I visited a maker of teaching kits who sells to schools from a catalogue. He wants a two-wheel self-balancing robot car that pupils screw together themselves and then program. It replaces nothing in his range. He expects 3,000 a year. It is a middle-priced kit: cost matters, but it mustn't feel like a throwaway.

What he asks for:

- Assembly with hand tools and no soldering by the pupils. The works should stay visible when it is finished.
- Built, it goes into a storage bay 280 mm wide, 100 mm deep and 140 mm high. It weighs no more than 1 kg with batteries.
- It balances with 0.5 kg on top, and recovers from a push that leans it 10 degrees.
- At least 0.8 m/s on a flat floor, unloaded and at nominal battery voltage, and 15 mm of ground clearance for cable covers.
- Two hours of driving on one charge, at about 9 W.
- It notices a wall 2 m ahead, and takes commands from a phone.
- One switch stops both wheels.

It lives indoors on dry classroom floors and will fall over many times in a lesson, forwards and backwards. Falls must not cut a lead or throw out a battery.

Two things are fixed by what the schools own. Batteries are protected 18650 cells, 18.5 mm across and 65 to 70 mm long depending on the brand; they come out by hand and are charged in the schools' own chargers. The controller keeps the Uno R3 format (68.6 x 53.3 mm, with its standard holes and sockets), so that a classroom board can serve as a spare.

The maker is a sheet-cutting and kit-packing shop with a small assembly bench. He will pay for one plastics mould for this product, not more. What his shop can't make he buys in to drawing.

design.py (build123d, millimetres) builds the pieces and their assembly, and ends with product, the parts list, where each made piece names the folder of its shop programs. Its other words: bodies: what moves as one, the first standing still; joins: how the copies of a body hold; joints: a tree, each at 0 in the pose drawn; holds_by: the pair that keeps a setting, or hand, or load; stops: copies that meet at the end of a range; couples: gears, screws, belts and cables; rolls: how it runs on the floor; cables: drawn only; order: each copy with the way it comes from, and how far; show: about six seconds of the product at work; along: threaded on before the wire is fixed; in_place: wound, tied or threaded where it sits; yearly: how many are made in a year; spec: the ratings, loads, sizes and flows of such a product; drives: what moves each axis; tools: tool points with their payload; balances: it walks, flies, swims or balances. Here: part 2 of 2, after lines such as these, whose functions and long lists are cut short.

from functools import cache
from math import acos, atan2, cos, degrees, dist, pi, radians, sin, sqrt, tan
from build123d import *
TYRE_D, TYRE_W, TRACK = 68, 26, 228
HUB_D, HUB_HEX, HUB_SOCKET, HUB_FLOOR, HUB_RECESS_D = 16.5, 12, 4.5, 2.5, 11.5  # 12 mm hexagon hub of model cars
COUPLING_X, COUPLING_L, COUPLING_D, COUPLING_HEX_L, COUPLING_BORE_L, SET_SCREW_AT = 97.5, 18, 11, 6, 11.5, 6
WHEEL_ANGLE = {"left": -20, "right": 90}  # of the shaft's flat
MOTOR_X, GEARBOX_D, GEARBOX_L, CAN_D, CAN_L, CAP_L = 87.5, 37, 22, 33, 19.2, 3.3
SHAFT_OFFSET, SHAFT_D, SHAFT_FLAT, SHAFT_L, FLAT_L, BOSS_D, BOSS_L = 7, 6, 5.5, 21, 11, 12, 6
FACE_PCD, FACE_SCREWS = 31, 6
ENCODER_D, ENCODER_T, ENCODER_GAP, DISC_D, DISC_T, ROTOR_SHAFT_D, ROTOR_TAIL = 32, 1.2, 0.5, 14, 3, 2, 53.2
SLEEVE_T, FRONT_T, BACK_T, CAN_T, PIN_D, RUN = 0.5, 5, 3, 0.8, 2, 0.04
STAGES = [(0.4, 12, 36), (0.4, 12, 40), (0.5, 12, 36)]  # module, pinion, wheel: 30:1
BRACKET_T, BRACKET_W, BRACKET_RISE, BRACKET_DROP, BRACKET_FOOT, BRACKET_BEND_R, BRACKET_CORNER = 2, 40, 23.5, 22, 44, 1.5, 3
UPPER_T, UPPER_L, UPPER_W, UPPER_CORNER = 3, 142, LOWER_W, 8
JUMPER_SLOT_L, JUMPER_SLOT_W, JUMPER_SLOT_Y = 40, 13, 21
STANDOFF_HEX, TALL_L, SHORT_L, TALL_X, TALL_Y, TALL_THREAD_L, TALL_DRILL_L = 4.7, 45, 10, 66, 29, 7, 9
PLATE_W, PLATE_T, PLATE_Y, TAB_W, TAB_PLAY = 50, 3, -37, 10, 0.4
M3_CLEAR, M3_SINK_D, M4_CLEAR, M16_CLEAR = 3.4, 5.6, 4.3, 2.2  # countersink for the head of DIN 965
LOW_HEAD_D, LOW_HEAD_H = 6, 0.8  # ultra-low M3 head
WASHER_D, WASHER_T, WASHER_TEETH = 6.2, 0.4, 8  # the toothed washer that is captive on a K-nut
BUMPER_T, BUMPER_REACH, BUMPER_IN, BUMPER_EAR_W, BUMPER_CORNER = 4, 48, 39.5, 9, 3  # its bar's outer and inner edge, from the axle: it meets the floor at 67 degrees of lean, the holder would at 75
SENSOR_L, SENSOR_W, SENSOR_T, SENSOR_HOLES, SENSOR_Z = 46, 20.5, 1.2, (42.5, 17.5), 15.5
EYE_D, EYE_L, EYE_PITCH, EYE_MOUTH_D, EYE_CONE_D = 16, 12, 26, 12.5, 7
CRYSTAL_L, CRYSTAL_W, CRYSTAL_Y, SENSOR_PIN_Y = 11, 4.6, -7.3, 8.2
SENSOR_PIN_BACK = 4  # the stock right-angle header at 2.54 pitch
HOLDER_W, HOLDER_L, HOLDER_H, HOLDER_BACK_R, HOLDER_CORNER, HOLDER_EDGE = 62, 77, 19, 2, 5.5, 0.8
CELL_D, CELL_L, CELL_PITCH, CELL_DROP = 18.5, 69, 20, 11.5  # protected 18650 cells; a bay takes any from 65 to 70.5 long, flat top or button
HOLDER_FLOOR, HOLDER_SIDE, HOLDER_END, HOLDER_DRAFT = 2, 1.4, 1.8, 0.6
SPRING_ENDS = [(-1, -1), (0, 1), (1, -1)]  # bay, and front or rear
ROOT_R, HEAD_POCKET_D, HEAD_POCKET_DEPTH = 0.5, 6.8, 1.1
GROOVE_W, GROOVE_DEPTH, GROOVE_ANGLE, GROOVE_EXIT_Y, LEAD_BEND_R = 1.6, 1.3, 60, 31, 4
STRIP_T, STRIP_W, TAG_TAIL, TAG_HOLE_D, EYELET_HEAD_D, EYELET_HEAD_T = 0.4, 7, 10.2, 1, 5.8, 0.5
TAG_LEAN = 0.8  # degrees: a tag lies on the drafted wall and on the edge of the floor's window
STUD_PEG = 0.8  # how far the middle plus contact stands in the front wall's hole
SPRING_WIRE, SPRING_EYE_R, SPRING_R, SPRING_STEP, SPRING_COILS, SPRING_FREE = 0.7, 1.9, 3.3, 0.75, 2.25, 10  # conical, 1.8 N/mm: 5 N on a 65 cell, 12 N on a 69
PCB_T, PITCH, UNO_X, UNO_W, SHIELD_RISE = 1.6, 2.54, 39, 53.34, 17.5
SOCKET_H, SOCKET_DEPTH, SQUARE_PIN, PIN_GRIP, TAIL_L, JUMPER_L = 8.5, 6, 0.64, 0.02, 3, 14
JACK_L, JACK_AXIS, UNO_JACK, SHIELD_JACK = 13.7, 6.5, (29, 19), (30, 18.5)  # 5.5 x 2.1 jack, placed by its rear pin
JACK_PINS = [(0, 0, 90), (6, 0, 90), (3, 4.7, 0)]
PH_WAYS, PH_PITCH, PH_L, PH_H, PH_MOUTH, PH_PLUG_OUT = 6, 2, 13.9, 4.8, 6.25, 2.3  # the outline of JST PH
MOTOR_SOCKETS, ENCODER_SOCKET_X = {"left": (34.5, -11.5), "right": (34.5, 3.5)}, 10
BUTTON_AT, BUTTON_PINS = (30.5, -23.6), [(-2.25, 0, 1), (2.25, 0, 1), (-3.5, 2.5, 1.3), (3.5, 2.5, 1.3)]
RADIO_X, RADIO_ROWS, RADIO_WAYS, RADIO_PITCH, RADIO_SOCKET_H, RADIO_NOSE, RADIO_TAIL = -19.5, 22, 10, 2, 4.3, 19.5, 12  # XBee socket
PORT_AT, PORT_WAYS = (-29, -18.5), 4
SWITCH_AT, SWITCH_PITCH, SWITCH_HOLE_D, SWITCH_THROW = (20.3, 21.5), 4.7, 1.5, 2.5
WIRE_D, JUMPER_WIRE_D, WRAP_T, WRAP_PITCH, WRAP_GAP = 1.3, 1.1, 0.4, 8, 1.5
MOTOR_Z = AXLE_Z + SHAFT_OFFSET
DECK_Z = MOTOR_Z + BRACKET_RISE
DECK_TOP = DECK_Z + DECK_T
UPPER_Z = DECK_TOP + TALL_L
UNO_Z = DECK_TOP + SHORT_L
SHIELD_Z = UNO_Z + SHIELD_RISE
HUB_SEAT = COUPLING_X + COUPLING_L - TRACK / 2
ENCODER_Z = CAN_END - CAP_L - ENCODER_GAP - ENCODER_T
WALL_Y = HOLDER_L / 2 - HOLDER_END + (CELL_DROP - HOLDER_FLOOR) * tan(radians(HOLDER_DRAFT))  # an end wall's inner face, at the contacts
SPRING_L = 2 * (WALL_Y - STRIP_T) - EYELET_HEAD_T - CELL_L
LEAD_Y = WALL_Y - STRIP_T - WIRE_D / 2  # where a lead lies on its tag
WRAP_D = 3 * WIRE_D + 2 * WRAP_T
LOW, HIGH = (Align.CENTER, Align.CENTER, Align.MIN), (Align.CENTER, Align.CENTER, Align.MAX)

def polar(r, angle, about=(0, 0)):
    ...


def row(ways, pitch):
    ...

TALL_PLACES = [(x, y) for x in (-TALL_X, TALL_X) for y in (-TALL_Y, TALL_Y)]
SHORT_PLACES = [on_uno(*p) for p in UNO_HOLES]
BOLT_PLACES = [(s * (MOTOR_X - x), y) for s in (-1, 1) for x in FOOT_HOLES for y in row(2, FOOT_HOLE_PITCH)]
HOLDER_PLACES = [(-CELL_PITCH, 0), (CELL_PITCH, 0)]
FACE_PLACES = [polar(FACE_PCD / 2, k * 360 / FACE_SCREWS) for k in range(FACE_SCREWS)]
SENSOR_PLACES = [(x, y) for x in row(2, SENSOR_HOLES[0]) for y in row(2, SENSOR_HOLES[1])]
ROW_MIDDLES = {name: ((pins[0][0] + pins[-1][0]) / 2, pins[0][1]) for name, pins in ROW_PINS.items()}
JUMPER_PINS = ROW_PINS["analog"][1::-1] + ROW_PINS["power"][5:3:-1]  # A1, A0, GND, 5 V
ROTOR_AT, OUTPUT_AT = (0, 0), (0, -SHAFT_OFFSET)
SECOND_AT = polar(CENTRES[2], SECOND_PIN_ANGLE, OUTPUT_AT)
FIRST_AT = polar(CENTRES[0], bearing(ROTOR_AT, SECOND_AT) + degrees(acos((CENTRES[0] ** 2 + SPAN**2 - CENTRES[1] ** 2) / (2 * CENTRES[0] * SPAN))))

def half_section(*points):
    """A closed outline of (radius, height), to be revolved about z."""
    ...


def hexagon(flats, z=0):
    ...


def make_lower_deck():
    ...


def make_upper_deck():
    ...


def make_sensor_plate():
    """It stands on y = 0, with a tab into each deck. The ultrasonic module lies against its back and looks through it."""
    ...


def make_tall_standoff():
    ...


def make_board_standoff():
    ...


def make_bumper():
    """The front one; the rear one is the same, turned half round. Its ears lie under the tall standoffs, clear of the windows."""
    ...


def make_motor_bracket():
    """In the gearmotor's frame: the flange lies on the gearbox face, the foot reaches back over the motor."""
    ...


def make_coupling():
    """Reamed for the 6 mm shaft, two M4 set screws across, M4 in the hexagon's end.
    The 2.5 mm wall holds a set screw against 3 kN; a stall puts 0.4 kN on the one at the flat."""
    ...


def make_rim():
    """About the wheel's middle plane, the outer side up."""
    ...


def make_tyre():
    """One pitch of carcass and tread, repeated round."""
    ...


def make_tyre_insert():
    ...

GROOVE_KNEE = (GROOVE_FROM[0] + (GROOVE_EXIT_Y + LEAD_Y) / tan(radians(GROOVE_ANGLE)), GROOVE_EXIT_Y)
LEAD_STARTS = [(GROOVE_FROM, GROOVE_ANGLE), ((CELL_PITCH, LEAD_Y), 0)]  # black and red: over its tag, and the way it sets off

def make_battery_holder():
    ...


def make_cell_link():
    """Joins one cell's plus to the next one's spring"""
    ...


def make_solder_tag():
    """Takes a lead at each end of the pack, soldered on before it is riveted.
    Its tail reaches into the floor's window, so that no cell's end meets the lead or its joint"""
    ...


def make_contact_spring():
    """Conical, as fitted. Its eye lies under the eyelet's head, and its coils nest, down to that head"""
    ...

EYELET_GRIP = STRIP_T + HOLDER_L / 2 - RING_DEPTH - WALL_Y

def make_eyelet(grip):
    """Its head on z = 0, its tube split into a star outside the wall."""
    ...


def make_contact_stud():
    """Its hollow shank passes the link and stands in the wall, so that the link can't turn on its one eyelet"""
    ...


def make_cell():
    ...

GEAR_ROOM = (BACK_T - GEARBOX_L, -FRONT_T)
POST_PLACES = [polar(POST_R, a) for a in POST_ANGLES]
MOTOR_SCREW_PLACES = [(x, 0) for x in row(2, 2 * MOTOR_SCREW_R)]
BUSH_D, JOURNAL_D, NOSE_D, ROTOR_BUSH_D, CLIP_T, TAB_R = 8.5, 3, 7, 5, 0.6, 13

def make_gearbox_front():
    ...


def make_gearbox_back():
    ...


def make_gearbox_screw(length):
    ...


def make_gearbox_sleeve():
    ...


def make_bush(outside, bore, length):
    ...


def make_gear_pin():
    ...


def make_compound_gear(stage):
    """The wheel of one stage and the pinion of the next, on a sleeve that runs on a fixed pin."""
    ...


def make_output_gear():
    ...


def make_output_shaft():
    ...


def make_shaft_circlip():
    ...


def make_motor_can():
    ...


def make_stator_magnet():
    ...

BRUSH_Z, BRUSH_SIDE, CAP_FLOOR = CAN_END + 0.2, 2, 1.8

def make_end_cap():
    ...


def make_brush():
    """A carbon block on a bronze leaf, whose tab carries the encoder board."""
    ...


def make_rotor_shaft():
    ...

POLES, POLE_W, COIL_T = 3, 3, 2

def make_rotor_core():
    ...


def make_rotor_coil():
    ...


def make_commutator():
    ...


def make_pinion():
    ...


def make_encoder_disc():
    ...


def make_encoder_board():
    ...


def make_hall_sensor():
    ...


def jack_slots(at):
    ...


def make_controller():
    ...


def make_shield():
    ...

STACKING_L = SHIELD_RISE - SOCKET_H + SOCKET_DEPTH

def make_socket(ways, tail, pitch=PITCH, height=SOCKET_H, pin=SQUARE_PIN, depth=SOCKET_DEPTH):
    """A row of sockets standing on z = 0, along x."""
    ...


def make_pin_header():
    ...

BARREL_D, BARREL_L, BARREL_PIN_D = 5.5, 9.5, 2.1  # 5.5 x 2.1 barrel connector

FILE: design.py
def make_jack():
    """5.5 x 2.1 jack, its mouth toward +x."""
    with BuildPart() as jack:
        with BuildSketch(Plane.YZ.offset(-0.7)):
            with Locations((0, JACK_AXIS)):
                Circle(4)
                Rectangle(8, JACK_AXIS, align=(Align.CENTER, Align.MAX))
        extrude(amount=JACK_L)
        with Locations((JACK_L, 0, 0)):
            Box(3.5, 9, 11, align=(Align.MAX, Align.CENTER, Align.MIN))
        with BuildSketch(Plane.YZ.offset(JACK_L)):
            with Locations((0, JACK_AXIS)):
                Circle(BARREL_D / 2 + 0.3)
                Circle(BARREL_PIN_D / 2, mode=Mode.SUBTRACT)
        extrude(amount=-BARREL_L, mode=Mode.SUBTRACT)
        with Locations(*jack_slots((0, 0))):
            Box(2, 0.4, TAIL_L, align=HIGH)
        with Locations((JACK_PINS[2][0], JACK_PINS[2][1] + 0.2, 0)):
            Box(2, 1, 3, align=(Align.CENTER, Align.MAX, Align.MIN))
    return jack.part


PLUG_D, PLUG_GRIP_L, PLUG_L = 9, 21, 34.5


def make_power_plug():
    """Along z, its shoulder on z = 0."""
    with BuildPart() as plug:
        revolve(half_section((0, 0), (BARREL_PIN_D / 2 - PIN_GRIP / 2, 0), (BARREL_PIN_D / 2 - PIN_GRIP / 2, 0.5 - BARREL_L), (BARREL_D / 2 - 0.3, 0.5 - BARREL_L), (BARREL_D / 2, 0.8 - BARREL_L), (BARREL_D / 2, 0),
                             (PLUG_D / 2 - 0.8, 0), (PLUG_D / 2, 0.8), (PLUG_D / 2, PLUG_GRIP_L - 1.5), (3.2, PLUG_GRIP_L + 1.5), (2.6, PLUG_L), (0, PLUG_L)), Axis.Z)
        for k in range(4):  # the bend relief's ribs
            z = PLUG_L - 2.5 * (k + 1)
            revolve(half_section((2.1, z), (4, z), (4, z + 0.9), (2.1, z + 0.9)), Axis.Z, mode=Mode.SUBTRACT)
    return plug.part


PH_ROOM = (12.7, 3.6, 4.5)


def make_motor_socket(tail):
    """Side entry: its pins along y, its mouth toward +x."""
    with BuildPart() as socket:
        with Locations((PH_MOUTH, 0, 0)):
            Box(PH_MOUTH + 1.35, PH_L, PH_H, align=(Align.MAX, Align.CENTER, Align.MIN))
        with Locations((PH_MOUTH, 0, PH_H / 2)):
            Box(PH_ROOM[2], PH_ROOM[0], PH_ROOM[1], align=(Align.MAX, Align.CENTER, Align.CENTER), mode=Mode.SUBTRACT)
            Box(PH_ROOM[2] - 1, 8.4, PH_H, align=(Align.MAX, Align.CENTER, Align.MIN), mode=Mode.SUBTRACT)  # keyway
        with GridLocations(0, PH_PITCH, 1, PH_WAYS):
            Box(0.5, 0.5, tail, align=HIGH)
    return socket.part


def make_motor_plug():
    """Placed as its socket is."""
    with BuildPart() as plug:
        with Locations((PH_MOUTH, 0, PH_H / 2)):
            Box(PH_ROOM[2], PH_ROOM[0] + PIN_GRIP, PH_ROOM[1] + PIN_GRIP, align=(Align.MAX, Align.CENTER, Align.CENTER))
            Box(PH_ROOM[2] - 1.2, 8, PH_H / 2 - 0.2, align=(Align.MAX, Align.CENTER, Align.MIN))  # key
            Box(PH_PLUG_OUT, PH_L, PH_H - 0.4, align=(Align.MIN, Align.CENTER, Align.CENTER))
        with Locations(*[(PH_MOUTH + PH_PLUG_OUT, y, PH_H / 2) for y in row(PH_WAYS, PH_PITCH)]):
            Box(2, 1.4, 2, mode=Mode.SUBTRACT)
    return plug.part


def make_start_button():
    """6 mm tactile switch on its side, facing -y."""
    with BuildPart() as button:
        with Locations((0, -0.8, 0)):
            Box(7.4, 3.6, 7.1, align=LOW)
        with Locations(Pos(0, -2.6, 4) * Rot(X=90)):
            Cylinder(1.75, 1.3, align=LOW)
            with GridLocations(4.4, 4.4, 2, 2):
                Cylinder(0.5, 0.3, align=LOW)
        with GridLocations(7, 0, 2, 1):
            Box(0.4, 3, 6, align=(Align.CENTER, Align.MIN, Align.MIN))
        with Locations(*[(x, y) for x, y, _ in BUTTON_PINS]):
            Box(0.4, 0.7, TAIL_L, align=HIGH)
    return button.part


SWITCH_SIZE, KNOB_W = (12.7, 6.6, 6.4), 3.5


def make_power_switch():
    """Slide switch on its side, its knob toward +y and set to on."""
    with BuildPart() as switch:
        with Locations((0, 1.8, 0)):
            Box(*SWITCH_SIZE, align=LOW)
        with Locations((0, 2, SWITCH_SIZE[2] / 2)):
            Box(KNOB_W + SWITCH_THROW, SWITCH_SIZE[1], KNOB_W + 0.1, align=(Align.CENTER, Align.MIN, Align.CENTER), mode=Mode.SUBTRACT)
            Box(KNOB_W + SWITCH_THROW + 3.1, 2.1, KNOB_W + 0.1, mode=Mode.SUBTRACT)
        with GridLocations(SWITCH_PITCH, 0, 3, 1):
            Box(0.8, 1.1, TAIL_L, align=HIGH)
    return switch.part


def make_switch_knob():
    with BuildPart() as knob:
        with Locations((-SWITCH_THROW / 2, 2, SWITCH_SIZE[2] / 2)):
            Box(KNOB_W, 7.5, KNOB_W, align=(Align.CENTER, Align.MIN, Align.CENTER))
            Box(KNOB_W + 3, 2, KNOB_W)
    return knob.part


RADIO_PIN, RADIO_PIN_L = 0.5, 3.2


def make_radio():
    """Bluetooth module of XBee outline, standing on its headers' spacers, its aerial toward -x."""
    half = RADIO_ROWS / 2 + 1.2
    with BuildPart() as radio:
        with BuildSketch(Plane.XY.offset(RADIO_PITCH)):
            Polygon((RADIO_TAIL, -half), (RADIO_TAIL, half), (7 - RADIO_NOSE, half), (-RADIO_NOSE, half - 7), (-RADIO_NOSE, 7 - half), (7 - RADIO_NOSE, -half), align=None)
        extrude(amount=1)
        with GridLocations(0, RADIO_ROWS, 1, 2):
            Box(RADIO_WAYS * RADIO_PITCH, RADIO_PITCH, RADIO_PITCH, align=LOW)
            with Locations((0, 0, -RADIO_PIN_L)), GridLocations(RADIO_PITCH, 0, RADIO_WAYS, 1):
                Box(RADIO_PIN, RADIO_PIN, RADIO_PIN_L + RADIO_PITCH + 2, align=LOW)
        with Locations((-2.5, 0, RADIO_PITCH + 1)):
            Box(27, 13, 0.8, align=LOW)
            with Locations((0, 0), (8, 0)):
                Box(6, 7, 1.7, align=LOW)
    return radio.part


def make_jumper_housing(ways, pins):
    """Crimp housing at 2.54 pitch, with pins or with sockets."""
    with BuildPart() as housing:
        Box(ways * PITCH, PITCH, JUMPER_L, align=LOW)
        with GridLocations(PITCH, 0, ways, 1):
            if pins:
                Box(SQUARE_PIN, SQUARE_PIN, SOCKET_DEPTH, align=HIGH)
            else:
                Box(SQUARE_PIN - PIN_GRIP, SQUARE_PIN - PIN_GRIP, SOCKET_DEPTH, align=LOW, mode=Mode.SUBTRACT)
            with Locations((0, 0, JUMPER_L)):
                Box(1.7, 1.7, 2, mode=Mode.SUBTRACT)
    return housing.part


SENSOR_PLUG_Y = SENSOR_W / 2 + 0.2


def make_sensor_board():
    """Its back on z = 0, its pins turned up behind it."""
    with BuildPart() as board:
        Box(SENSOR_L, SENSOR_W, SENSOR_T, align=LOW)
        with Locations(*SENSOR_PLACES):
            Hole(0.9)
        with Locations((-14, 0), (0, -2), (14, 0)):
            Box(4, 8.7, 1.6, align=HIGH)
        with Locations((0, SENSOR_PIN_Y)):
            Box(4 * PITCH, PITCH, PITCH, align=HIGH)
            with GridLocations(PITCH, 0, 4, 1):
                with Locations((0, 0, SENSOR_T + 1)):
                    Box(SQUARE_PIN, SQUARE_PIN, SENSOR_T + 1 + SENSOR_PIN_BACK, align=HIGH)
                with Locations((0, -SQUARE_PIN / 2, -SENSOR_PIN_BACK)):
                    Box(SQUARE_PIN, SENSOR_PLUG_Y + SOCKET_DEPTH - SENSOR_PIN_Y + SQUARE_PIN / 2, SQUARE_PIN, align=(Align.CENTER, Align.MIN, Align.CENTER))
    return board.part


def make_transducer():
    r, mouth, floor = EYE_D / 2, EYE_MOUTH_D / 2, EYE_L - 2
    with BuildPart() as can:
        revolve(half_section((0, 0), (r, 0), (r, EYE_L - 0.5), (r - 0.5, EYE_L), (mouth, EYE_L), (mouth, floor), (EYE_CONE_D / 2, floor), (EYE_CONE_D / 2, EYE_L - 0.6), (0.6, floor), (0, floor)), Axis.Z)
    return can.part


def make_transducer_screen():
    with BuildPart() as screen:
        with BuildSketch(Plane.XY.offset(EYE_L - 2)):
            Circle(EYE_MOUTH_D / 2)
            Circle(EYE_CONE_D / 2, mode=Mode.SUBTRACT)
        extrude(amount=1.2)
    return screen.part


def make_crystal():
    with BuildPart() as crystal:
        with BuildSketch():
            SlotOverall(CRYSTAL_L, CRYSTAL_W)
        extrude(amount=0.6)
        with BuildSketch():
            SlotOverall(10, 3.7)
        extrude(amount=3.5)
        fillet(crystal.edges().group_by(Axis.Z)[-1], 0.5)
    return crystal.part


# ---------------------------------------------------------------- screws and nuts


def make_screw(d, length, head_d, head_h, socket=0):
    """A pan head with a cross recess, or a button head with a hexagon socket."""
    rim = head_h * (0.2 if socket else 0.45)
    with BuildPart() as screw:
        with BuildSketch(Plane.XZ):
            with BuildLine():
                Polyline((0.29 * head_d, head_h), (0, head_h), (0, -length), (0.38 * d, -length), (d / 2, 0.12 * d - length), (d / 2, 0), (head_d / 2, 0), (head_d / 2, rim))
                RadiusArc((head_d / 2, rim), (0.29 * head_d, head_h), -head_d / 2.5)
            make_face()
        revolve(axis=Axis.Z)
        if socket:
            extrude(hexagon(socket, head_h), -0.6 * head_h, mode=Mode.SUBTRACT)
        else:
            with Locations((0, 0, head_h)), PolarLocations(0, 2, angular_range=180):
                Box(head_d / 2, d / 4, head_h * 1.2, mode=Mode.SUBTRACT)
    return screw.part


def make_countersunk_screw(length):
    with BuildPart() as screw:
        revolve(half_section((0, 0), (M3_SINK_D / 2, 0), (1.5, 1.5 - M3_SINK_D / 2), (1.5, 0.3 - length), (1.2, -length), (0, -length)), Axis.Z)
        with PolarLocations(0, 2, angular_range=180):
            Box(M3_SINK_D / 2, 0.75, 1.2, align=HIGH, mode=Mode.SUBTRACT)
    return screw.part


def make_low_head_screw(length):
    with BuildPart() as screw:
        revolve(half_section((0, LOW_HEAD_H), (LOW_HEAD_D / 2 - 0.2, LOW_HEAD_H), (LOW_HEAD_D / 2, LOW_HEAD_H - 0.2), (LOW_HEAD_D / 2, 0), (1.5, 0), (1.5, 0.3 - length), (1.2, -length), (0, -length)), Axis.Z)
        extrude(hexagon(1.5, LOW_HEAD_H), -1.5, mode=Mode.SUBTRACT)
    return screw.part


SET_SCREW_L = 3


def make_set_screw():
    with BuildPart() as screw:
        Cylinder(2, SET_SCREW_L, align=HIGH)
        chamfer(screw.edges().group_by(Axis.Z)[0], 0.45)
        extrude(hexagon(2), -1.2, mode=Mode.SUBTRACT)
    return screw.part


def make_nut(d, flats, height):
    with BuildPart() as nut:
        extrude(hexagon(flats), height)
        revolve(half_section((d / 2, 0), (flats / 2, 0), (0.6 * flats, 0.06 * flats), (0.6 * flats, height - 0.06 * flats), (flats / 2, height), (d / 2, height)), Axis.Z, mode=Mode.INTERSECT)
    return nut.part


def make_k_nut():
    with BuildPart() as nut:
        with BuildSketch():
            Circle(WASHER_D / 2)
            Circle(M3_CLEAR / 2, mode=Mode.SUBTRACT)
            with PolarLocations(WASHER_D / 2, WASHER_TEETH):
                Rectangle(1.2, 0.9, mode=Mode.SUBTRACT)
        extrude(amount=WASHER_T)
        with Locations((0, 0, WASHER_T)):
            add(make_nut(3, 5.5, 2.4))
    return nut.part


# ---------------------------------------------------------------- places

SIDES = {"left": -1, "right": 1}
MOTOR = {side: Plane((s * MOTOR_X, 0, MOTOR_Z), (0, s, 0), (s, 0, 0)).location for side, s in SIDES.items()}
OUTPUT = {side: MOTOR[side] * Pos(*OUTPUT_AT) * Rot(Z=WHEEL_ANGLE[side]) for side in SIDES}
COUPLING = {side: OUTPUT[side] * Pos(Z=COUPLING_X - MOTOR_X) for side in SIDES}
WHEEL = {side: OUTPUT[side] * Pos(Z=TRACK / 2 - MOTOR_X) for side in SIDES}
ON_UNO, ON_SHIELD, FLIP = Pos(Z=UNO_Z + PCB_T), Pos(Z=SHIELD_Z + PCB_T), Rot(X=180)
ENCODER_SOCKET = {side: MOTOR[side] * Pos(ENCODER_SOCKET_X, 0, ENCODER_Z) * FLIP for side in SIDES}
SHIELD_SOCKET = {side: ON_SHIELD * Pos(*at) for side, at in MOTOR_SOCKETS.items()}
POWER_PLUG = ON_SHIELD * Pos(SHIELD_JACK[0] + JACK_L, SHIELD_JACK[1], JACK_AXIS) * Rot(Y=90)
PLATE = Pos(0, PLATE_Y + PLATE_T, DECK_TOP) * Rot(X=90)
SENSOR = PLATE * Pos(0, SENSOR_Z, -SENSOR_T)
SENSOR_PLUG = SENSOR * Pos(0, SENSOR_PLUG_Y, -SENSOR_PIN_BACK) * Rot(X=-90)
JUMPERS = [ON_SHIELD * Pos((a[0] + b[0]) / 2, a[1], SOCKET_H) for a, b in (JUMPER_PINS[:2], JUMPER_PINS[2:])]


def contact(bay, end):
    """On the inner face of the holder's front (-1) or rear (1) wall, facing into the bay (-1, 0 or 1)."""
    return Pos(bay * CELL_PITCH, end * WALL_Y, DECK_Z - CELL_DROP) * Rot(X=90 * end)


PLUS_ENDS = [(-1, 1), (1, 1)]


# ---------------------------------------------------------------- leads


def lead_way(side, *points):
    """The middle line of a motor lead, from its plug on the encoder to its plug on the shield."""
    ends = [place * Pos(PH_MOUTH + PH_PLUG_OUT - 1, 0, PH_H / 2) for place in (ENCODER_SOCKET[side], SHIELD_SOCKET[side])]
    clear = [(end * Pos(X=3.5)).position for end in ends]
    return Edge.make_spline([ends[0].position, clear[0], *map(Vector, points), clear[1], ends[1].position], [ends[0].x_axis.direction, -ends[1].x_axis.direction], scale=False)


LEAD_WAYS = {
    "left": lead_way("left", (-43, -27, 42), (-50.5, -29, 46), (-56.5, -28.5, 55), (-58, -28, 66), (-54, -25, 75), (-45, -19, 77.5), (-32, -16, 74), (-15, -16, 72.5), (10, -16, 72.5), (35, -16, 73), (52, -15, 75), (65, -13.5, 80), (69, -12, 88), (64, -11.5, 96), (54, -11.5, 99.6)),
    "right": lead_way("right", (40.5, 27.5, 43), (44.5, 31, 52.5), (48, 28, 65.5), (46, 22.5, 72.5), (42, 15.5, 74), (42, 8, 74.5), (48.5, 3.5, 75.5), (60, 2.5, 76.5), (76, 2.5, 77.5), (87.5, 3, 81), (92.5, 3, 89.5), (87.5, 3.5, 98), (72, 3.5, 101.5), (55, 3.5, 100.6)),
}
WRAPPED = {"left": (70, 166), "right": (56, 128)}  # along each lead
LEAD_COLOURS = ["#141414", "#c8281e", "#f0f0f0", "#e8c020", "#6b4226", "#1a9a8a"]


def make_spiral_wrap(side):
    way, (start, end) = LEAD_WAYS[side], WRAPPED[side]
    steps, across, rails = round((end - start) / WRAP_PITCH) * 8, Vector(0, 1, 1), [[], [], [], []]
    for k in range(steps + 1):
        at = start + k * WRAP_PITCH / 8
        for rail, (ahead, r) in zip(rails, [(0, WRAP_D / 2), (1, WRAP_D / 2), (1, WRAP_D / 2 - WRAP_T), (0, WRAP_D / 2 - WRAP_T)]):
            u = (at + (ahead - 0.5) * (WRAP_PITCH - WRAP_GAP)) / way.length
            along = way % u
            across = (across - along * across.dot(along)).normalized()
            rail.append(way @ u + (across * cos(k * pi / 4) + along.cross(across) * sin(k * pi / 4)) * r)
    turns = [[Edge.make_spline(rail[k : k + 9], parameters=list(range(9))) for rail in rails] for k in range(0, steps, 8)]
    faces = [Face.make_surface_from_curves(a, b) for edges in turns for a, b in zip(edges, edges[1:] + edges[:1])]
    caps = [Face.make_surface_from_curves(Edge.make_line(rails[0][k], rails[1][k]), Edge.make_line(rails[3][k], rails[2][k])) for k in (0, -1)]
    with BuildPart() as wrap:
        add(Solid(Shell(faces + caps)))
    return wrap.part


def wire(colour, d, *stations):
    return {"d": d, "finish": colour + " plastic", "through": [["frame", [round(v, 2) for v in at], [round(v, 3) for v in Vector(way).normalized()]] for at, way in stations]}


def quarter_bend(start, way, onto, r):
    """The stations of a bend from one direction onto another square to it."""
    start, way, onto = Vector(start), Vector(way), Vector(onto)
    return [(start + (way * sin(a) + onto * (1 - cos(a))) * r, way * cos(a) + onto * sin(a)) for a in (0, pi / 4, pi / 2)]


def motor_lead(side):
    """Six wires: flat in the plugs, drawn together between them."""
    way = LEAD_WAYS[side]
    steps, frames = round(way.length / 5), [ENCODER_SOCKET[side].y_axis.direction]
    for k in range(1, steps + 1):
        along = way % (k / steps)
        frames.append((frames[-1] - along * frames[-1].dot(along)).normalized())
    twist = (frames[-1].get_signed_angle(Vector(0, 1, 0), way % 1) + 90) % 180 - 90
    wires = []
    for colour, flat, angle in zip(LEAD_COLOURS, row(PH_WAYS, PH_PITCH), (180, 120, 240, 60, 300, 0)):
        points, (wide, high) = [], polar(WIRE_D, angle)
        for k, across in enumerate(frames):
            along, spread = way % (k / steps), max(0, 1 - k / 7, 1 - (steps - k) / 8) ** 2
            across = across.rotate(Axis((0, 0, 0), along), twist * k / steps)
            points.append(way @ (k / steps) + across * (wide + spread * (flat - wide)) + along.cross(across) * high * (1 - spread))
        ways = [way % 0, *[b - a for a, b in zip(points, points[2:])], way % 1]
        wires.append(wire(colour, WIRE_D, *zip(points, ways)))
    return wires


def battery_leads():
    """From each tag's tail in the holder's floor, along its groove under the deck, and up through the right window to the plug."""
    plug, lying, up, right = (POWER_PLUG * Pos(Z=PLUG_L)).position, DECK_Z - WIRE_D / 2, (0, 0, 1), (1, 0, 0)
    slant, reach, wires = (*polar(1, GROOVE_ANGLE), 0), LEAD_BEND_R * tan(radians(GROOVE_ANGLE / 2)), []
    knee = [((*polar(-reach, GROOVE_ANGLE, GROOVE_KNEE), lying), slant), ((GROOVE_KNEE[0] + reach, GROOVE_EXIT_Y, lying), right)]
    for colour, (start, angle), between, exit_y, y in zip(("#141414", "#c8281e"), LEAD_STARTS, (knee, []), (GROOVE_EXIT_Y, LEAD_Y), (-0.8, 0.8)):
        rising = [((*polar(along, angle, start), z), (*polar(1, angle), 0)) for along, z in ((-WIRE_D / 2, DECK_Z - CELL_DROP + TAG_TAIL), (LEAD_BEND_R, lying))]
        held = [*rising, *between, ((HOLDER_W / 2 + 1, exit_y, lying), right)]
        free = [((42, 35 + y, 60.5), (1, 0.1, -0.4)), ((51, 34 + y, 58.5), (1, -0.4, 0.1)), ((57, 29 + y, 66), (0.15, -0.15, 1)), ((63, 21 + y, 77), (1, -0.5, 0.6)), ((77, 18.5 + y, 84), (1, 0, 0.7))]
        wires.append(wire(colour, WIRE_D, *held, *free, *quarter_bend(plug + Vector(7, y, -7), up, (-1, 0, 0), 7)))
    return wires


def sensor_leads():
    """Back under the upper deck, up through its slot and over into the jumper housings.
    The module's pins are ground, echo, trigger and supply from the left, so the ground wire crosses under the next two."""
    start, top = (SENSOR_PLUG * Pos(Z=JUMPER_L - 1)).position, SHIELD_Z + PCB_T + SOCKET_H + JUMPER_L
    rise_y, wires = JUMPER_SLOT_Y - JUMPER_SLOT_W / 2 + 2, []
    ground, echo, trigger, supply = row(4, PITCH)
    for colour, x, rise_x, (pin_x, pin_y) in zip(("#f0f0f0", "#141414", "#8a8a90", "#7a2a90"), (echo, trigger, ground, supply), (-8.5, -7, -5.5, -4), JUMPER_PINS):
        lift = 3.5 if x == ground else 5
        up, back, over = Vector(0, 0, 1), Vector(0, 1, 0), Vector(pin_x - rise_x, pin_y - rise_y)
        rising = quarter_bend((rise_x, rise_y, top - 0.5), up, over.normalized(), over.length / 2)
        falling = quarter_bend(*rising[-1], -up, over.length / 2)[1:]
        wires.append(wire(colour, JUMPER_WIRE_D, *quarter_bend((x, start.Y, start.Z), up, back, lift), *quarter_bend((rise_x, rise_y - 4.5, start.Z + lift - 0.5), back, up, 4.5), *rising, *falling))
    return wires


if __name__ == "__main__":
    motors, outputs, wheels = MOTOR.values(), OUTPUT.values(), WHEEL.values()
    gear_pin, long_screw, short_screw = make_gear_pin(), make_gearbox_screw(BACK_T + 6), make_gearbox_screw(BACK_T + CAN_T)
    rotor_bush, magnet, brush, coil, hall = make_bush(ROTOR_BUSH_D, ROTOR_SHAFT_D, CAP_FLOOR + ENCODER_GAP), make_stator_magnet(), make_brush(), make_rotor_coil(), make_hall_sensor()
    first_gear, second_gear, output_gear, pinion = make_compound_gear(0), make_compound_gear(1), make_output_gear(), make_pinion()
    tall, short, rim, spring, cell, motor_plug = make_tall_standoff(), make_board_standoff(), make_rim(), make_contact_spring(), make_cell(), make_motor_plug()
    bolt, deck_screw, board_screw, sensor_screw = make_screw(3, 12, 5.6, 2.4), make_screw(3, 8, 5.7, 1.65, 2), make_screw(3, 6, 4.4, 1.6), make_screw(1.6, 8, 3.2, 1.3)
    face_screw, low_screw, set_screw, nut, sensor_nut = make_countersunk_screw(5), make_low_head_screw(8), make_set_screw(), make_nut(3, 5.5, 2.4), make_nut(1.6, 3.2, 1.3)
    bumper, bumper_screw = make_bumper(), make_screw(3, 12, 5.7, 1.65, 2)
    shaft_r = (SHAFT_D - RUN) / 2
    assembly = Compound(children=[
        Pos(Z=DECK_Z) * make_lower_deck(),  # Lower deck-1
        Pos(Z=UPPER_Z) * make_upper_deck(),  # Upper deck-1
        PLATE * make_sensor_plate(),  # Sensor plate-1
        *[Pos(x, y, DECK_TOP) * Rot(Z=30 * (y > 0)) * tall for x, y in TALL_PLACES],  # Tall standoff
        *[Pos(x, y, DECK_TOP) * Rot(Z=30) * short for x, y in SHORT_PLACES],  # Board standoff
        *[Pos(x, y, UPPER_Z + UPPER_T) * deck_screw for x, y in TALL_PLACES],  # Deck screw
        *[Pos(Z=DECK_Z - BUMPER_T) * Rot(Z=a) * bumper for a in (0, 180)],  # Bumper
        *[Pos(x, y, DECK_Z - BUMPER_T) * FLIP * bumper_screw for x, y in TALL_PLACES],  # Bumper screw
        *[Pos(x, y, DECK_Z) * FLIP * low_screw for x, y in SHORT_PLACES],  # Standoff screw
        *[m * make_motor_bracket() for m in motors],  # Motor bracket
        *[Pos(x, y, DECK_TOP) * bolt for x, y in BOLT_PLACES],  # Bracket screw
        *[Pos(x, y, DECK_Z - BRACKET_T) * FLIP * make_k_nut() for x, y in BOLT_PLACES],  # Bracket nut
        *[m * Pos(x, y, BRACKET_T) * face_screw for m in motors for x, y in FACE_PLACES],  # Motor screw

        *[m * make_gearbox_front() for m in motors],  # Gearbox front
        *[m * make_gearbox_back() for m in motors],  # Gearbox back
        *[m * make_gearbox_sleeve() for m in motors],  # Gearbox sleeve
        *[m * Pos(x, y, -GEARBOX_L) * FLIP * long_screw for m in motors for x, y in POST_PLACES],  # Gearbox tie
        *[m * Pos(x, y, GEAR_ROOM[0]) * short_screw for m in motors for x, y in MOTOR_SCREW_PLACES],  # Can tie
        *[m * Pos(*OUTPUT_AT, -FRONT_T) * make_bush(BUSH_D, SHAFT_D, FRONT_T + BOSS_L - CLIP_T - 0.1) for m in motors],  # Output bush
        *[m * Pos(*at) * gear_pin for m in motors for at in (FIRST_AT, SECOND_AT)],  # Gear pin
        *[m * Pos(*FIRST_AT) * first_gear for m in motors],  # First gear
        *[m * Pos(*SECOND_AT) * second_gear for m in motors],  # Second gear
        *[o * output_gear for o in outputs],  # Output gear
        *[o * make_output_shaft() for o in outputs],  # Output shaft
        *[o * make_shaft_circlip() for o in outputs],  # Shaft circlip
        *[m * make_motor_can() for m in motors],  # Motor can
        *[m * Rot(Z=a) * magnet for m in motors for a in (25, 205)],  # Stator magnet
        *[m * make_end_cap() for m in motors],  # End cap
        *[m * Pos(Z=z) * rotor_bush for m in motors for z in (-GEARBOX_L - 0.3, ENCODER_Z + ENCODER_T)],  # Rotor bush
        *[m * Rot(Z=a) * brush for m in motors for a in (0, 180)],  # Brush
        *[m * make_rotor_shaft() for m in motors],  # Rotor shaft
        *[m * make_rotor_core() for m in motors],  # Rotor core
        *[m * Rot(Z=k * 360 / POLES) * coil for m in motors for k in range(POLES)],  # Rotor coil
        *[m * make_commutator() for m in motors],  # Commutator
        *[m * pinion for m in motors],  # Pinion
        *[m * make_encoder_disc() for m in motors],  # Encoder disc
        *[m * make_encoder_board() for m in motors],  # Encoder board
        *[m * Rot(Z=a) * hall for m in motors for a in (135, 225)],  # Hall sensor
        *[place * make_motor_socket(ENCODER_T + 0.3) for place in ENCODER_SOCKET.values()],  # Encoder socket

        *[c * make_coupling() for c in COUPLING.values()],  # Coupling
        *[c * Pos(Z=SET_SCREW_AT) * Rot(Y=a) * Pos(Z=r + SET_SCREW_L) * set_screw for c in COUPLING.values() for a, r in ((90, SHAFT_FLAT - shaft_r), (-90, shaft_r))],  # Set screw
        *[w * rim for w in wheels],  # Rim
        *[w * make_tyre() for w in wheels],  # Tyre
        *[w * make_tyre_insert() for w in wheels],  # Tyre insert
        *[w * Pos(Z=HUB_SEAT + HUB_FLOOR) * make_screw(4, 8, 8, 3.1) for w in wheels],  # Wheel screw

        Pos(Z=DECK_Z) * make_battery_holder(),  # Battery holder-1
        *[Pos(x, y, DECK_Z - HOLDER_FLOOR + HEAD_POCKET_DEPTH) * FLIP * low_screw for x, y in HOLDER_PLACES],  # Holder screw
        *[Pos(x, y, DECK_TOP) * nut for x, y in HOLDER_PLACES],  # Holder nut
        *[contact(-end / 2, end) * make_cell_link() for end in (-1, 1)],  # Cell link
        *[contact(end, end) * Rot(X=TAG_LEAN * end) * Rot(Z=90 * end) * make_solder_tag() for end in (-1, 1)],  # Solder tag
        *[contact(*at) * Pos(Z=STRIP_T + SPRING_WIRE) * make_eyelet(EYELET_GRIP + SPRING_WIRE) for at in SPRING_ENDS],  # Eyelet
        *[contact(*at) * Pos(Z=STRIP_T) * make_eyelet(EYELET_GRIP) for at in PLUS_ENDS],  # Plus eyelet
        contact(0, -1) * Pos(Z=STRIP_T) * make_contact_stud(),  # Contact stud-1
        *[contact(*at) * Pos(Z=STRIP_T) * spring for at in SPRING_ENDS],  # Contact spring
        *[contact(*at) * Pos(Z=STRIP_T + SPRING_L) * cell for at in SPRING_ENDS],  # Cell

        Pos(Z=UNO_Z) * make_controller(),  # Controller-1
        *[ON_UNO * Pos(x, y) * board_screw for x, y in SHORT_PLACES],  # Board screw
        ON_UNO * Pos(*ROW_MIDDLES["high"]) * make_socket(10, TAIL_L),  # Ten way socket-1
        *[ON_UNO * Pos(*ROW_MIDDLES[name]) * make_socket(8, TAIL_L) for name in ("low", "power")],  # Eight way socket
        ON_UNO * Pos(*ROW_MIDDLES["analog"]) * make_socket(6, TAIL_L),  # Six way socket-1
        ON_UNO * Pos(*UNO_JACK) * make_jack(),  # Controller jack-1
        Pos(Z=SHIELD_Z) * make_shield(),  # Shield-1
        ON_SHIELD * Pos(*ROW_MIDDLES["high"]) * make_socket(10, STACKING_L),  # Ten way header-1
        *[ON_SHIELD * Pos(*ROW_MIDDLES[name]) * make_socket(8, STACKING_L) for name in ("low", "power")],  # Eight way header
        ON_SHIELD * Pos(*ROW_MIDDLES["analog"]) * make_socket(6, STACKING_L),  # Six way header-1
        ON_SHIELD * Pos(*SHIELD_JACK) * make_jack(),  # Battery jack-1
        *[place * make_motor_socket(TAIL_L) for place in SHIELD_SOCKET.values()],  # Motor socket
        ON_SHIELD * Pos(*BUTTON_AT) * make_start_button(),  # Start button-1
        ON_SHIELD * Pos(*SWITCH_AT) * make_power_switch(),  # Power switch-1
        ON_SHIELD * Pos(*SWITCH_AT) * make_switch_knob(),  # Switch knob-1
        ON_SHIELD * Pos(*PORT_AT) * make_pin_header(),  # Port header-1
        *[ON_SHIELD * Pos(RADIO_X, y) * make_socket(RADIO_WAYS, TAIL_L, RADIO_PITCH, RADIO_SOCKET_H, RADIO_PIN, RADIO_PIN_L) for y in row(2, RADIO_ROWS)],  # Radio socket
        ON_SHIELD * Pos(RADIO_X, 0, RADIO_SOCKET_H) * make_radio(),  # Radio-1

        SENSOR * make_sensor_board(),  # Sensor board-1
        *[SENSOR * Pos(x, 0, SENSOR_T) * make_transducer() for x in row(2, EYE_PITCH)],  # Transducer
        *[SENSOR * Pos(x, 0, SENSOR_T) * make_transducer_screen() for x in row(2, EYE_PITCH)],  # Transducer screen
        SENSOR * Pos(0, CRYSTAL_Y, SENSOR_T) * make_crystal(),  # Sensor crystal-1
        *[SENSOR * Pos(x, y, SENSOR_T + PLATE_T) * sensor_screw for x, y in SENSOR_PLACES],  # Sensor screw
        *[SENSOR * Pos(x, y) * FLIP * sensor_nut for x, y in SENSOR_PLACES],  # Sensor nut

        *[place * motor_plug for place in (*ENCODER_SOCKET.values(), *SHIELD_SOCKET.values())],  # Motor plug
        POWER_PLUG * make_power_plug(),  # Power plug-1
        SENSOR_PLUG * make_jumper_housing(4, False),  # Sensor plug-1
        *[place * make_jumper_housing(2, True) for place in JUMPERS],  # Jumper plug
        Location() * make_spiral_wrap("left"),  # Left wrap-1
        Location() * make_spiral_wrap("right"),  # Right wrap-1
    ])

# ---------------------------------------------------------------- product


def copies(name, *numbers):
    return [f"{name}-{n}" for n in numbers]


def of_motor(side, counts):
    """The copies of one side."""
    k = list(SIDES).index(side)
    return [f"{name}-{k * count + n + 1}" for name, count in counts.items() for n in range(count)]


def steps(names, way, travel):
    return [{"put": [name] if isinstance(name, str) else name, "from": list(way), "travel": travel} for name in names]


def thread(male, d, pitch, start, end):
    return {"male": male, "d": d, "pitch": pitch, "from": list(start), "to": list(end)}


def on_axis(side, at):
    return [round(v, 3) for v in (MOTOR[side] * Pos(*at)).position]


GEARMOTOR = "GM37-520 gearmotor 12 V 320 rpm 4 W, 30:1 spur gearbox, Hall encoder with a 3 A socket"
GEARMOTOR_PARTS = {  # copies in one motor, material, finish, grams of each
    "Gearbox front": (1, "zinc", "zinc", 33), "Gearbox back": (1, "zinc", "zinc", 18), "Gearbox sleeve": (1, "steel", "#b9b9b6 paint", 9.5),
    "Gearbox tie": (3, "steel", "zinc steel", 0.25), "Can tie": (2, "steel", "zinc steel", 0.1), "Output bush": (1, "sintered bronze", "bronze", 2), "Gear pin": (2, "hardened steel", "steel", 0.4),
    "First gear": (1, "hardened steel", "steel", 4.5), "Second gear": (1, "hardened steel", "steel", 5.8), "Output gear": (1, "hardened steel", "steel", 6),
    "Output shaft": (1, "hardened steel", "steel", 7.5), "Shaft circlip": (1, "spring steel", "blackened steel", 0.1),
    "Motor can": (1, "steel", "zinc steel", 16.8), "Stator magnet": (2, "ferrite", "dark grey paint", 7), "End cap": (1, "PA6-GF30", "black plastic", 2.7),
    "Rotor bush": (2, "sintered bronze", "bronze", 0.25), "Brush": (2, "phosphor bronze", "bronze", 0.2),
    "Rotor shaft": (1, "hardened steel", "steel", 0.9), "Rotor core": (1, "electrical steel", "steel", 11), "Rotor coil": (POLES, "copper", "copper", 2.6), "Commutator": (1, "copper", "copper", 0.8), "Pinion": (1, "steel", "steel", 0.6),
    "Encoder disc": (1, "bonded ferrite", "black plastic", 1.8), "Encoder board": (1, "FR4", "#1d4a2c plastic", 1.8), "Hall sensor": (2, "epoxy", "black plastic", 0.1), "Encoder socket": (1, "PA6", "white plastic", 0.5),
}
STOCK_WHEEL = "model-car wheel 68 x 26 for a 12 mm hexagon, with rubber tyre and foam insert"
SLIDE_SWITCH = "slide switch 12.7 x 6.6, 4.7 pitch, right angle, 28 V DC 6 A"
RANGER = "HC-SR04 ultrasonic module 5 V 15 mA"
YELLOW, BLACK, WHITE = "#d8b80a plastic", "black plastic", "white plastic"
UP, DOWN, FRONT, REAR, RIGHT = (0, 0, 1), (0, 0, -1), (0, -1, 0), (0, 1, 0), (1, 0, 0)
SOCKETS = ["Ten way socket-1", "Eight way socket-1", "Eight way socket-2", "Six way socket-1"]
HEADERS = [name.replace("socket", "header") for name in SOCKETS]
SHIELD_PARTS = [*HEADERS, "Battery jack-1", "Motor socket-1", "Motor socket-2", "Start button-1", "Port header-1", "Radio socket-1", "Radio socket-2"]
STRIPS = {"Eyelet-1": "Solder tag-1", "Eyelet-2": "Cell link-2", "Eyelet-3": "Cell link-1", "Plus eyelet-1": "Cell link-2", "Plus eyelet-2": "Solder tag-2"}  # under each eyelet
RATIOS = [wheel / pinion for _, pinion, wheel in STAGES]
SHAFTS = {"wheel": OUTPUT_AT, "second gear": SECOND_AT, "first gear": FIRST_AT, "rotor": ROTOR_AT}
TURNING = {
    "wheel": {"Output shaft": 1, "Output gear": 1, "Shaft circlip": 1, "Coupling": 1, "Set screw": 2, "Rim": 1, "Tyre": 1, "Tyre insert": 1, "Wheel screw": 1},
    "second gear": {"Second gear": 1},
    "first gear": {"First gear": 1},
    "rotor": {"Rotor shaft": 1, "Rotor core": 1, "Rotor coil": POLES, "Commutator": 1, "Pinion": 1, "Encoder disc": 1},
}


def made(folder, material, finish, **more):
    return {"folder": folder, "material": material, "finish": finish, **more}


def bought(name, material, finish, grams, **more):
    return {"bought": name, "material": material, "finish": finish, "grams": grams, **more}


LOW_HEAD_SCREW = bought("ultra-low head screw M3 x 8, hexagon socket", "stainless steel 304", "nickel", 0.6, threads=[thread(True, 3, 0.5, (0, 0, 0), (0, 0, -8))])


def drive_steps(side, n):
    """The bare bracket is bolted on first, with a straight socket under its nuts. The gearmotor slides in from the middle, before the holder is there."""
    out, gearmotor = (SIDES[side], 0, 0), of_motor(side, {name: part[0] for name, part in GEARMOTOR_PARTS.items()})
    return [
        *steps([of_motor(side, {"Bracket screw": 4})], UP, 20), *steps([f"Motor bracket-{n}", of_motor(side, {"Bracket nut": 4})], DOWN, 40),
        {"put": gearmotor, "path": [[-SIDES[side] * (SHAFT_L + 1), 0, 0], [0, 0, -45]]},
        *steps([of_motor(side, {"Motor screw": FACE_SCREWS})], out, 20),
        *steps([f"Coupling-{n}"], out, 20),
        *[step for copy, s in zip(of_motor(side, {"Set screw": 2}), (1, -1)) for step in steps([copy], COUPLING[side].x_axis.direction * s, 6)],
    ]


def wheel_steps(side, n):
    return steps([[f"Rim-{n}", f"Tyre-{n}", f"Tyre insert-{n}"], f"Wheel screw-{n}"], (SIDES[side], 0, 0), 30)


product = {
    "name": "Two-wheel self-balancing robot car",
    "yearly": 3000,
    "pieces": {
        "Lower deck": made("lower_deck", "acrylic", "clear"),
        "Upper deck": made("upper_deck", "acrylic", "clear"),
        "Sensor plate": made("sensor_plate", "acrylic", "#3c3a48 clear"),
        "Tall standoff": made("tall_standoff", "brass C360", "brass", threads=[thread(False, 3, 0.5, (0, 0, 0), (0, 0, TALL_THREAD_L)), thread(False, 3, 0.5, (0, 0, TALL_L), (0, 0, TALL_L - TALL_THREAD_L))]),
        "Board standoff": made("board_standoff", "brass C360", "brass"),
        "Bumper": made("bumper", "ABS", BLACK),  # cut from sheet
        "Motor bracket": made("motor_bracket", "steel DC01", "black paint"),
        "Coupling": made("coupling", "brass C360", "brass"),
        "Battery holder": made("battery_holder", "ABS", BLACK),  # the maker's own, since it hangs open side down and needs its catches
        "Cell link": made("cell_link", "brass C260", "nickel"),
        "Solder tag": made("solder_tag", "brass C260", "nickel"),
        "Controller": made("controller", "FR4", BLACK),
        "Shield": made("shield", "FR4", BLACK),
        **{name: bought(GEARMOTOR, *part[1:]) for name, part in GEARMOTOR_PARTS.items()},
        "Gearbox front": bought(GEARMOTOR, *GEARMOTOR_PARTS["Gearbox front"][1:], threads=[thread(False, 3, 0.5, (x, y, 0), (x, y, 1 - FRONT_T)) for x, y in FACE_PLACES]),
        "Rim": bought(STOCK_WHEEL, "ABS", "#1558dc paint", 12),
        "Tyre": bought(STOCK_WHEEL, "rubber NR", "black rubber", 18),
        "Tyre insert": bought(STOCK_WHEEL, "foam", "dark grey foam", 1),
        "Deck screw": {"bought": "ISO7380 M3x8", "finish": "nickel"},
        "Bumper screw": {"bought": "ISO7380 M3x12", "finish": "nickel"},
        "Standoff screw": LOW_HEAD_SCREW,
        "Bracket screw": {"bought": "ISO7045 M3x12"},
        "Bracket nut": bought("K-nut M3, hexagon 5.5, with a captive toothed washer", "steel", "zinc steel", 0.45, threads=[thread(False, 3, 0.5, (0, 0, WASHER_T), (0, 0, WASHER_T + 2.4))]),
        # Motor, set and wheel screws are bought with a locking patch on the thread, to DIN 267-28
        "Motor screw": bought("countersunk screw DIN 965 M3 x 5, cross recess", "steel", "nickel", 0.3, threads=[thread(True, 3, 0.5, (0, 0, 1.5 - M3_SINK_D / 2), (0, 0, -5))]),
        "Set screw": {"bought": "ISO4026 M4x3"},
        "Wheel screw": {"bought": "ISO7045 M4x8", "finish": "blackened steel"},
        "Holder screw": LOW_HEAD_SCREW,
        "Holder nut": {"bought": "ISO4032 M3"},
        "Sensor screw": {"bought": "ISO7045 M1.6x8"},
        "Sensor nut": {"bought": "ISO4032 M1.6"},
        "Board screw": bought("small-head screw M3 x 6, cross recess", "steel", "zinc steel", 0.5, threads=[thread(True, 3, 0.5, (0, 0, 0), (0, 0, -6))]),
        "Contact spring": bought(f"conical battery spring with a rivet eye, wire {SPRING_WIRE}, 11.6 across, {SPRING_FREE} free", "spring steel", "nickel", 0.3),
        "Eyelet": bought("star eyelet 3 x 4.7, tubular rivet", "brass C260", "nickel", 0.2, set=True),
        "Plus eyelet": bought("star eyelet 3 x 4, tubular rivet", "brass C260", "nickel", 0.2, set=True),
        "Contact stud": bought("contact stud 3 x 1.2, hollow shank, head 5.8", "brass C260", "nickel", 0.14),
        "Cell": bought("protected 18650 Li-ion cell 3.7 V 2600 mAh, button top, 18.5 x 69, cuts out at 2.5 V and 7 A", "steel", BLACK, 47),  # charged outside the car
        "Ten way socket": bought("socket strip 1 x 10, 2.54 pitch, 3 A", "PBT-GF30", YELLOW, 0.9),
        "Eight way socket": bought("socket strip 1 x 8, 2.54 pitch, 3 A", "PBT-GF30", YELLOW, 0.7),
        "Six way socket": bought("socket strip 1 x 6, 2.54 pitch, 3 A", "PBT-GF30", YELLOW, 0.5),
        "Ten way header": bought("stacking header 1 x 10, 2.54 pitch, 15 mm pins", "PBT-GF30", YELLOW, 1.3),
        "Eight way header": bought("stacking header 1 x 8, 2.54 pitch, 15 mm pins", "PBT-GF30", YELLOW, 1),
        "Six way header": bought("stacking header 1 x 6, 2.54 pitch, 15 mm pins", "PBT-GF30", YELLOW, 0.8),
        "Port header": bought("pin header 1 x 4, 2.54 pitch", "PBT-GF30", YELLOW, 0.3),
        "Controller jack": bought("DC-005 barrel jack 5.5 x 2.1, yellow", "PBT-GF30", YELLOW, 1.6),
        "Battery jack": bought("DC-005 barrel jack 5.5 x 2.1, 5 A", "PBT-GF30", BLACK, 1.6),
        "Motor socket": bought("TE HPI socket connector, six ways, 2.0 pitch, side entry, 3 A", "PA6", WHITE, 0.5),
        "Start button": bought("tactile switch 6 x 6, right angle, 12 V 50 mA", "PA6", BLACK, 0.5),
        "Power switch": bought(SLIDE_SWITCH, "steel", "nickel", 1.6),
        "Switch knob": bought(SLIDE_SWITCH, "PA6", BLACK, 0.2),
        "Radio socket": bought("socket strip 1 x 10, 2.0 pitch", "PBT-GF30", BLACK, 0.4),
        "Radio": bought("Bluetooth Low Energy serial module 3.3 V 40 mA, XBee outline", "FR4", "#c0302a plastic", 4),
        "Sensor board": bought(RANGER, "FR4", "#0c1c48 plastic", 3.5),
        "Transducer": bought(RANGER, "aluminium", "aluminium", 2),
        "Transducer screen": bought(RANGER, "steel", "dark grey paint", 0.1),
        "Sensor crystal": bought(RANGER, "steel", "nickel", 0.5),
        "Motor plug": bought("TE HPI plug connector, six ways, 2.0 pitch, 3 A", "PA6", WHITE, 0.5),
        "Power plug": bought("DC barrel plug 5.5 x 2.1, 5 A", "PVC", BLACK, 4),
        "Sensor plug": bought("jumper plug 1 x 4, female, 2.54 pitch", "PA6", BLACK, 0.6),
        "Jumper plug": bought("jumper plug 1 x 2, male, 2.54 pitch", "PA6", BLACK, 0.3),
        "Left wrap": bought("spiral cable wrap 4 mm, 100 long", "LDPE", BLACK, 0.5, flexible=True),
        "Right wrap": bought("spiral cable wrap 4 mm, 75 long", "LDPE", BLACK, 0.4, flexible=True),
    },
    "bodies": {"frame": ["Lower deck-1"], "switch": ["Switch knob-1"], **{f"{side} {name}": of_motor(side, counts) for side in SIDES for name, counts in TURNING.items()}},
    "joins": [
        *[[eyelet, other, "stake"] for eyelet, strip in STRIPS.items() for other in ("Battery holder-1", strip)],
        *[[f"Eyelet-{n}", f"Contact spring-{n}", "stake"] for n in (1, 2, 3)],
        *[[f"Cell-{n}", "Battery holder-1", "snap"] for n in (1, 2, 3)],
        ["Contact stud-1", "Cell link-1", "solder"],
        *[[name, "Controller-1", "solder"] for name in (*SOCKETS, "Controller jack-1")],
        *[[name, "Shield-1", "solder"] for name in (*SHIELD_PARTS, "Power switch-1")],
        # The rest are connectors, held by their sprung contacts and parted by hand
        *[[header, socket, "press"] for header, socket in zip(HEADERS, SOCKETS)],
        *[["Radio-1", f"Radio socket-{n}", "press"] for n in (1, 2)],
        *[[f"Motor plug-{n + 1}", socket, "press"] for n, socket in enumerate(copies("Encoder socket", 1, 2) + copies("Motor socket", 1, 2))],
        ["Power plug-1", "Battery jack-1", "press"],
        ["Sensor plug-1", "Sensor board-1", "press"],
        ["Jumper plug-1", "Six way header-1", "press"],
        ["Jumper plug-2", "Eight way header-2", "press"],
    ],
    "joints": [
        *[{"name": f"{side} {name}", "type": "hinge", "on": "frame", "moves": f"{side} {name}", "at": on_axis(side, at), "axis": [1, 0, 0]} for side in SIDES for name, at in SHAFTS.items()],
        {"name": "power", "type": "slide", "on": "frame", "moves": "switch", "at": [*SWITCH_AT, SHIELD_Z + PCB_T + SWITCH_SIZE[2] / 2], "axis": [1, 0, 0], "range": [0, SWITCH_THROW], "holds_by": ["Power switch-1", "Switch knob-1"]},
    ],
    "stops": [{"joint": "power", "at": at, "between": ["Switch knob-1", "Power switch-1"]} for at in (0, SWITCH_THROW)],
    "couples": [
        {"follows": f"{side} {follower}", "drive": f"{side} {driver}", "ratio": -ratio, "between": [f"{small}-{n}", f"{large}-{n}"]}
        for n, side in enumerate(SIDES, 1)
        for follower, driver, ratio, small, large in (("second gear", "wheel", RATIOS[2], "Second gear", "Output gear"), ("first gear", "second gear", RATIOS[1], "First gear", "Second gear"), ("rotor", "first gear", RATIOS[0], "Pinion", "First gear"))
    ],
    # The peak is the gearmotor's at 2.4 A, which the bridges pass; with a wheel held, full cells drive 2.2 A through bridge and winding, for 0.5 N m, until the motor's own fuse opens.
    "drives": [{"joint": f"{side} wheel", "by": [f"Motor can-{n}", f"Rotor core-{n}"], "rated": 0.14, "peak": 0.54, "speed": 1920} for n, side in enumerate(SIDES, 1)],
    "tools": [{"on": "Upper deck-1", "at": [0, 0, UPPER_Z + UPPER_T], "payload_kg": 0.5}],
    "balances": True,
    "rolls": {"along": [0, -1, 0], "wheels": [["left wheel", "Tyre-1"], ["right wheel", "Tyre-2"]]},
    # Rails: cells 11.1 V (12.6 full), 0.8 A running, 4.9 A at most -> battery leads (AWG 22), plug and jack (5 A), resettable fuse, power switch (6 A) -> VM.
    #   The fuse holds 2 A and trips from 3.5 A: it passes the peaks of balancing, and opens on a lasting stall or a fault, under the cells' own 7 A.
    #   VM -> two DRV8871, 3.6 A each, which chop at 2.4 A, also on a reversal at speed -> a resettable fuse each (24 V, holds 0.75 A, trips from 1.5 A) -> plugs (3 A) and leads (AWG 24) -> motors.
    #   VM -> diode -> VIN pin -> the controller's 5 V, 0.13 A, which USB also feeds -> its +5V pin -> the shield's logic and its 3.3 V, 50 mA.
    # Left motor: bridge U1 (PWM D9, D10); its encoder: 5 V, D7 and D3; both by the left six-way lead.
    # Right motor: bridge U3 (PWM D5, D6); its encoder: 5 V, D4 and D2; both by the right six-way lead.
    # Ultrasonic module: 5 V, trigger A0, echo A1, by four jumpers. MPU-6050: 3.3 V, A4 and A5 through level shifters. Radio: 3.3 V, D0 and D1 through its switch.
    # Start button: D13. Buzzer: D11. Battery voltage: A2. The power switch is the stop: it cuts VM, and so both drives; on USB the sensors and the radio work on.
    # The diode keeps the controller's own jack and USB from feeding the drives or the cells. Each cell guards itself against deep discharge and short circuit.
    "cables": [*motor_lead("left"), *motor_lead("right"), *battery_leads(), *sensor_leads()],
    "order": [
        {"put": ["Lower deck-1"]},
        *steps([copies("Board standoff", 1, 2, 3, 4)], UP, 15), *steps([copies("Standoff screw", 1, 2, 3, 4)], DOWN, 15),
        *drive_steps("left", 1), *drive_steps("right", 2),
        {"group": "holder", "steps": [
            {"put": ["Battery holder-1"]},
            {"group": "front link", "steps": [{"put": ["Cell link-1"]}, *steps(["Contact stud-1"], REAR, 8)]},
            {"put": ["@front link"], "path": [[0, 2 * STUD_PEG, 0], [0, 0, -15]]},
            *steps(["Solder tag-1", "Cell link-2", "Solder tag-2"], DOWN, 15),
            *steps([copies("Contact spring", 1, 3), copies("Eyelet", 1, 3)], REAR, 8), *steps(["Contact spring-2", ["Eyelet-2", *copies("Plus eyelet", 1, 2)]], FRONT, 8),
        ]},
        *steps(["@holder", copies("Holder screw", 1, 2)], DOWN, 25), *steps([copies("Holder nut", 1, 2)], UP, 10),
        *steps([copies("Tall standoff", 1, 2, 3, 4)], UP, 20), *steps([copies("Bumper", 1, 2), copies("Bumper screw", 1, 2, 3, 4)], DOWN, 25),
        *steps(["Motor plug-1"], FRONT, 30), *steps(["Motor plug-2"], REAR, 30),
        {"put": ["Left wrap-1", "Right wrap-1"], "in_place": "wound"},
        {"group": "controller", "steps": [{"put": ["Controller-1"]}, *steps([*SOCKETS, "Controller jack-1"], UP, 15)]},
        *steps(["@controller", copies("Board screw", 1, 2, 3, 4)], UP, 45),
        {"group": "shield", "steps": [{"put": ["Shield-1"]}, *steps([*SHIELD_PARTS, ["Power switch-1", "Switch knob-1"]], UP, 25)]},
        *steps(["@shield", "Radio-1"], UP, 35),
        {"group": "sensor", "steps": [
            {"put": ["Sensor board-1", "Transducer-1", "Transducer-2", "Transducer screen-1", "Transducer screen-2", "Sensor crystal-1"]},
            *steps(["Sensor plate-1", copies("Sensor screw", 1, 2, 3, 4)], FRONT, 20), *steps([copies("Sensor nut", 1, 2, 3, 4)], REAR, 10), *steps(["Sensor plug-1"], UP, 25),
        ]},
        *steps(["@sensor"], UP, 50),
        *steps([copies("Motor plug", 3, 4), "Power plug-1"], RIGHT, 15),
        *steps(["Upper deck-1", copies("Deck screw", 1, 2, 3, 4), copies("Jumper plug", 1, 2)], UP, 25),
        *wheel_steps("left", 1), *wheel_steps("right", 2),
        *steps(copies("Cell", 2, 1, 3), DOWN, 25),
    ],
    "show": [
        {"move": {"roll": 250}, "seconds": 1.8},
        {"move": {"roll": -120}, "seconds": 2.2},
        {"move": {"roll": 0}, "seconds": 1.2},
        {"move": {"power": SWITCH_THROW}, "seconds": 0.4},
        {"move": {"power": 0}, "seconds": 0.4},
    ],
    "spec": {"size": [TRACK + TYRE_W, None, None], "grams": 900, "volts": 11.1, "watts": 9},
}
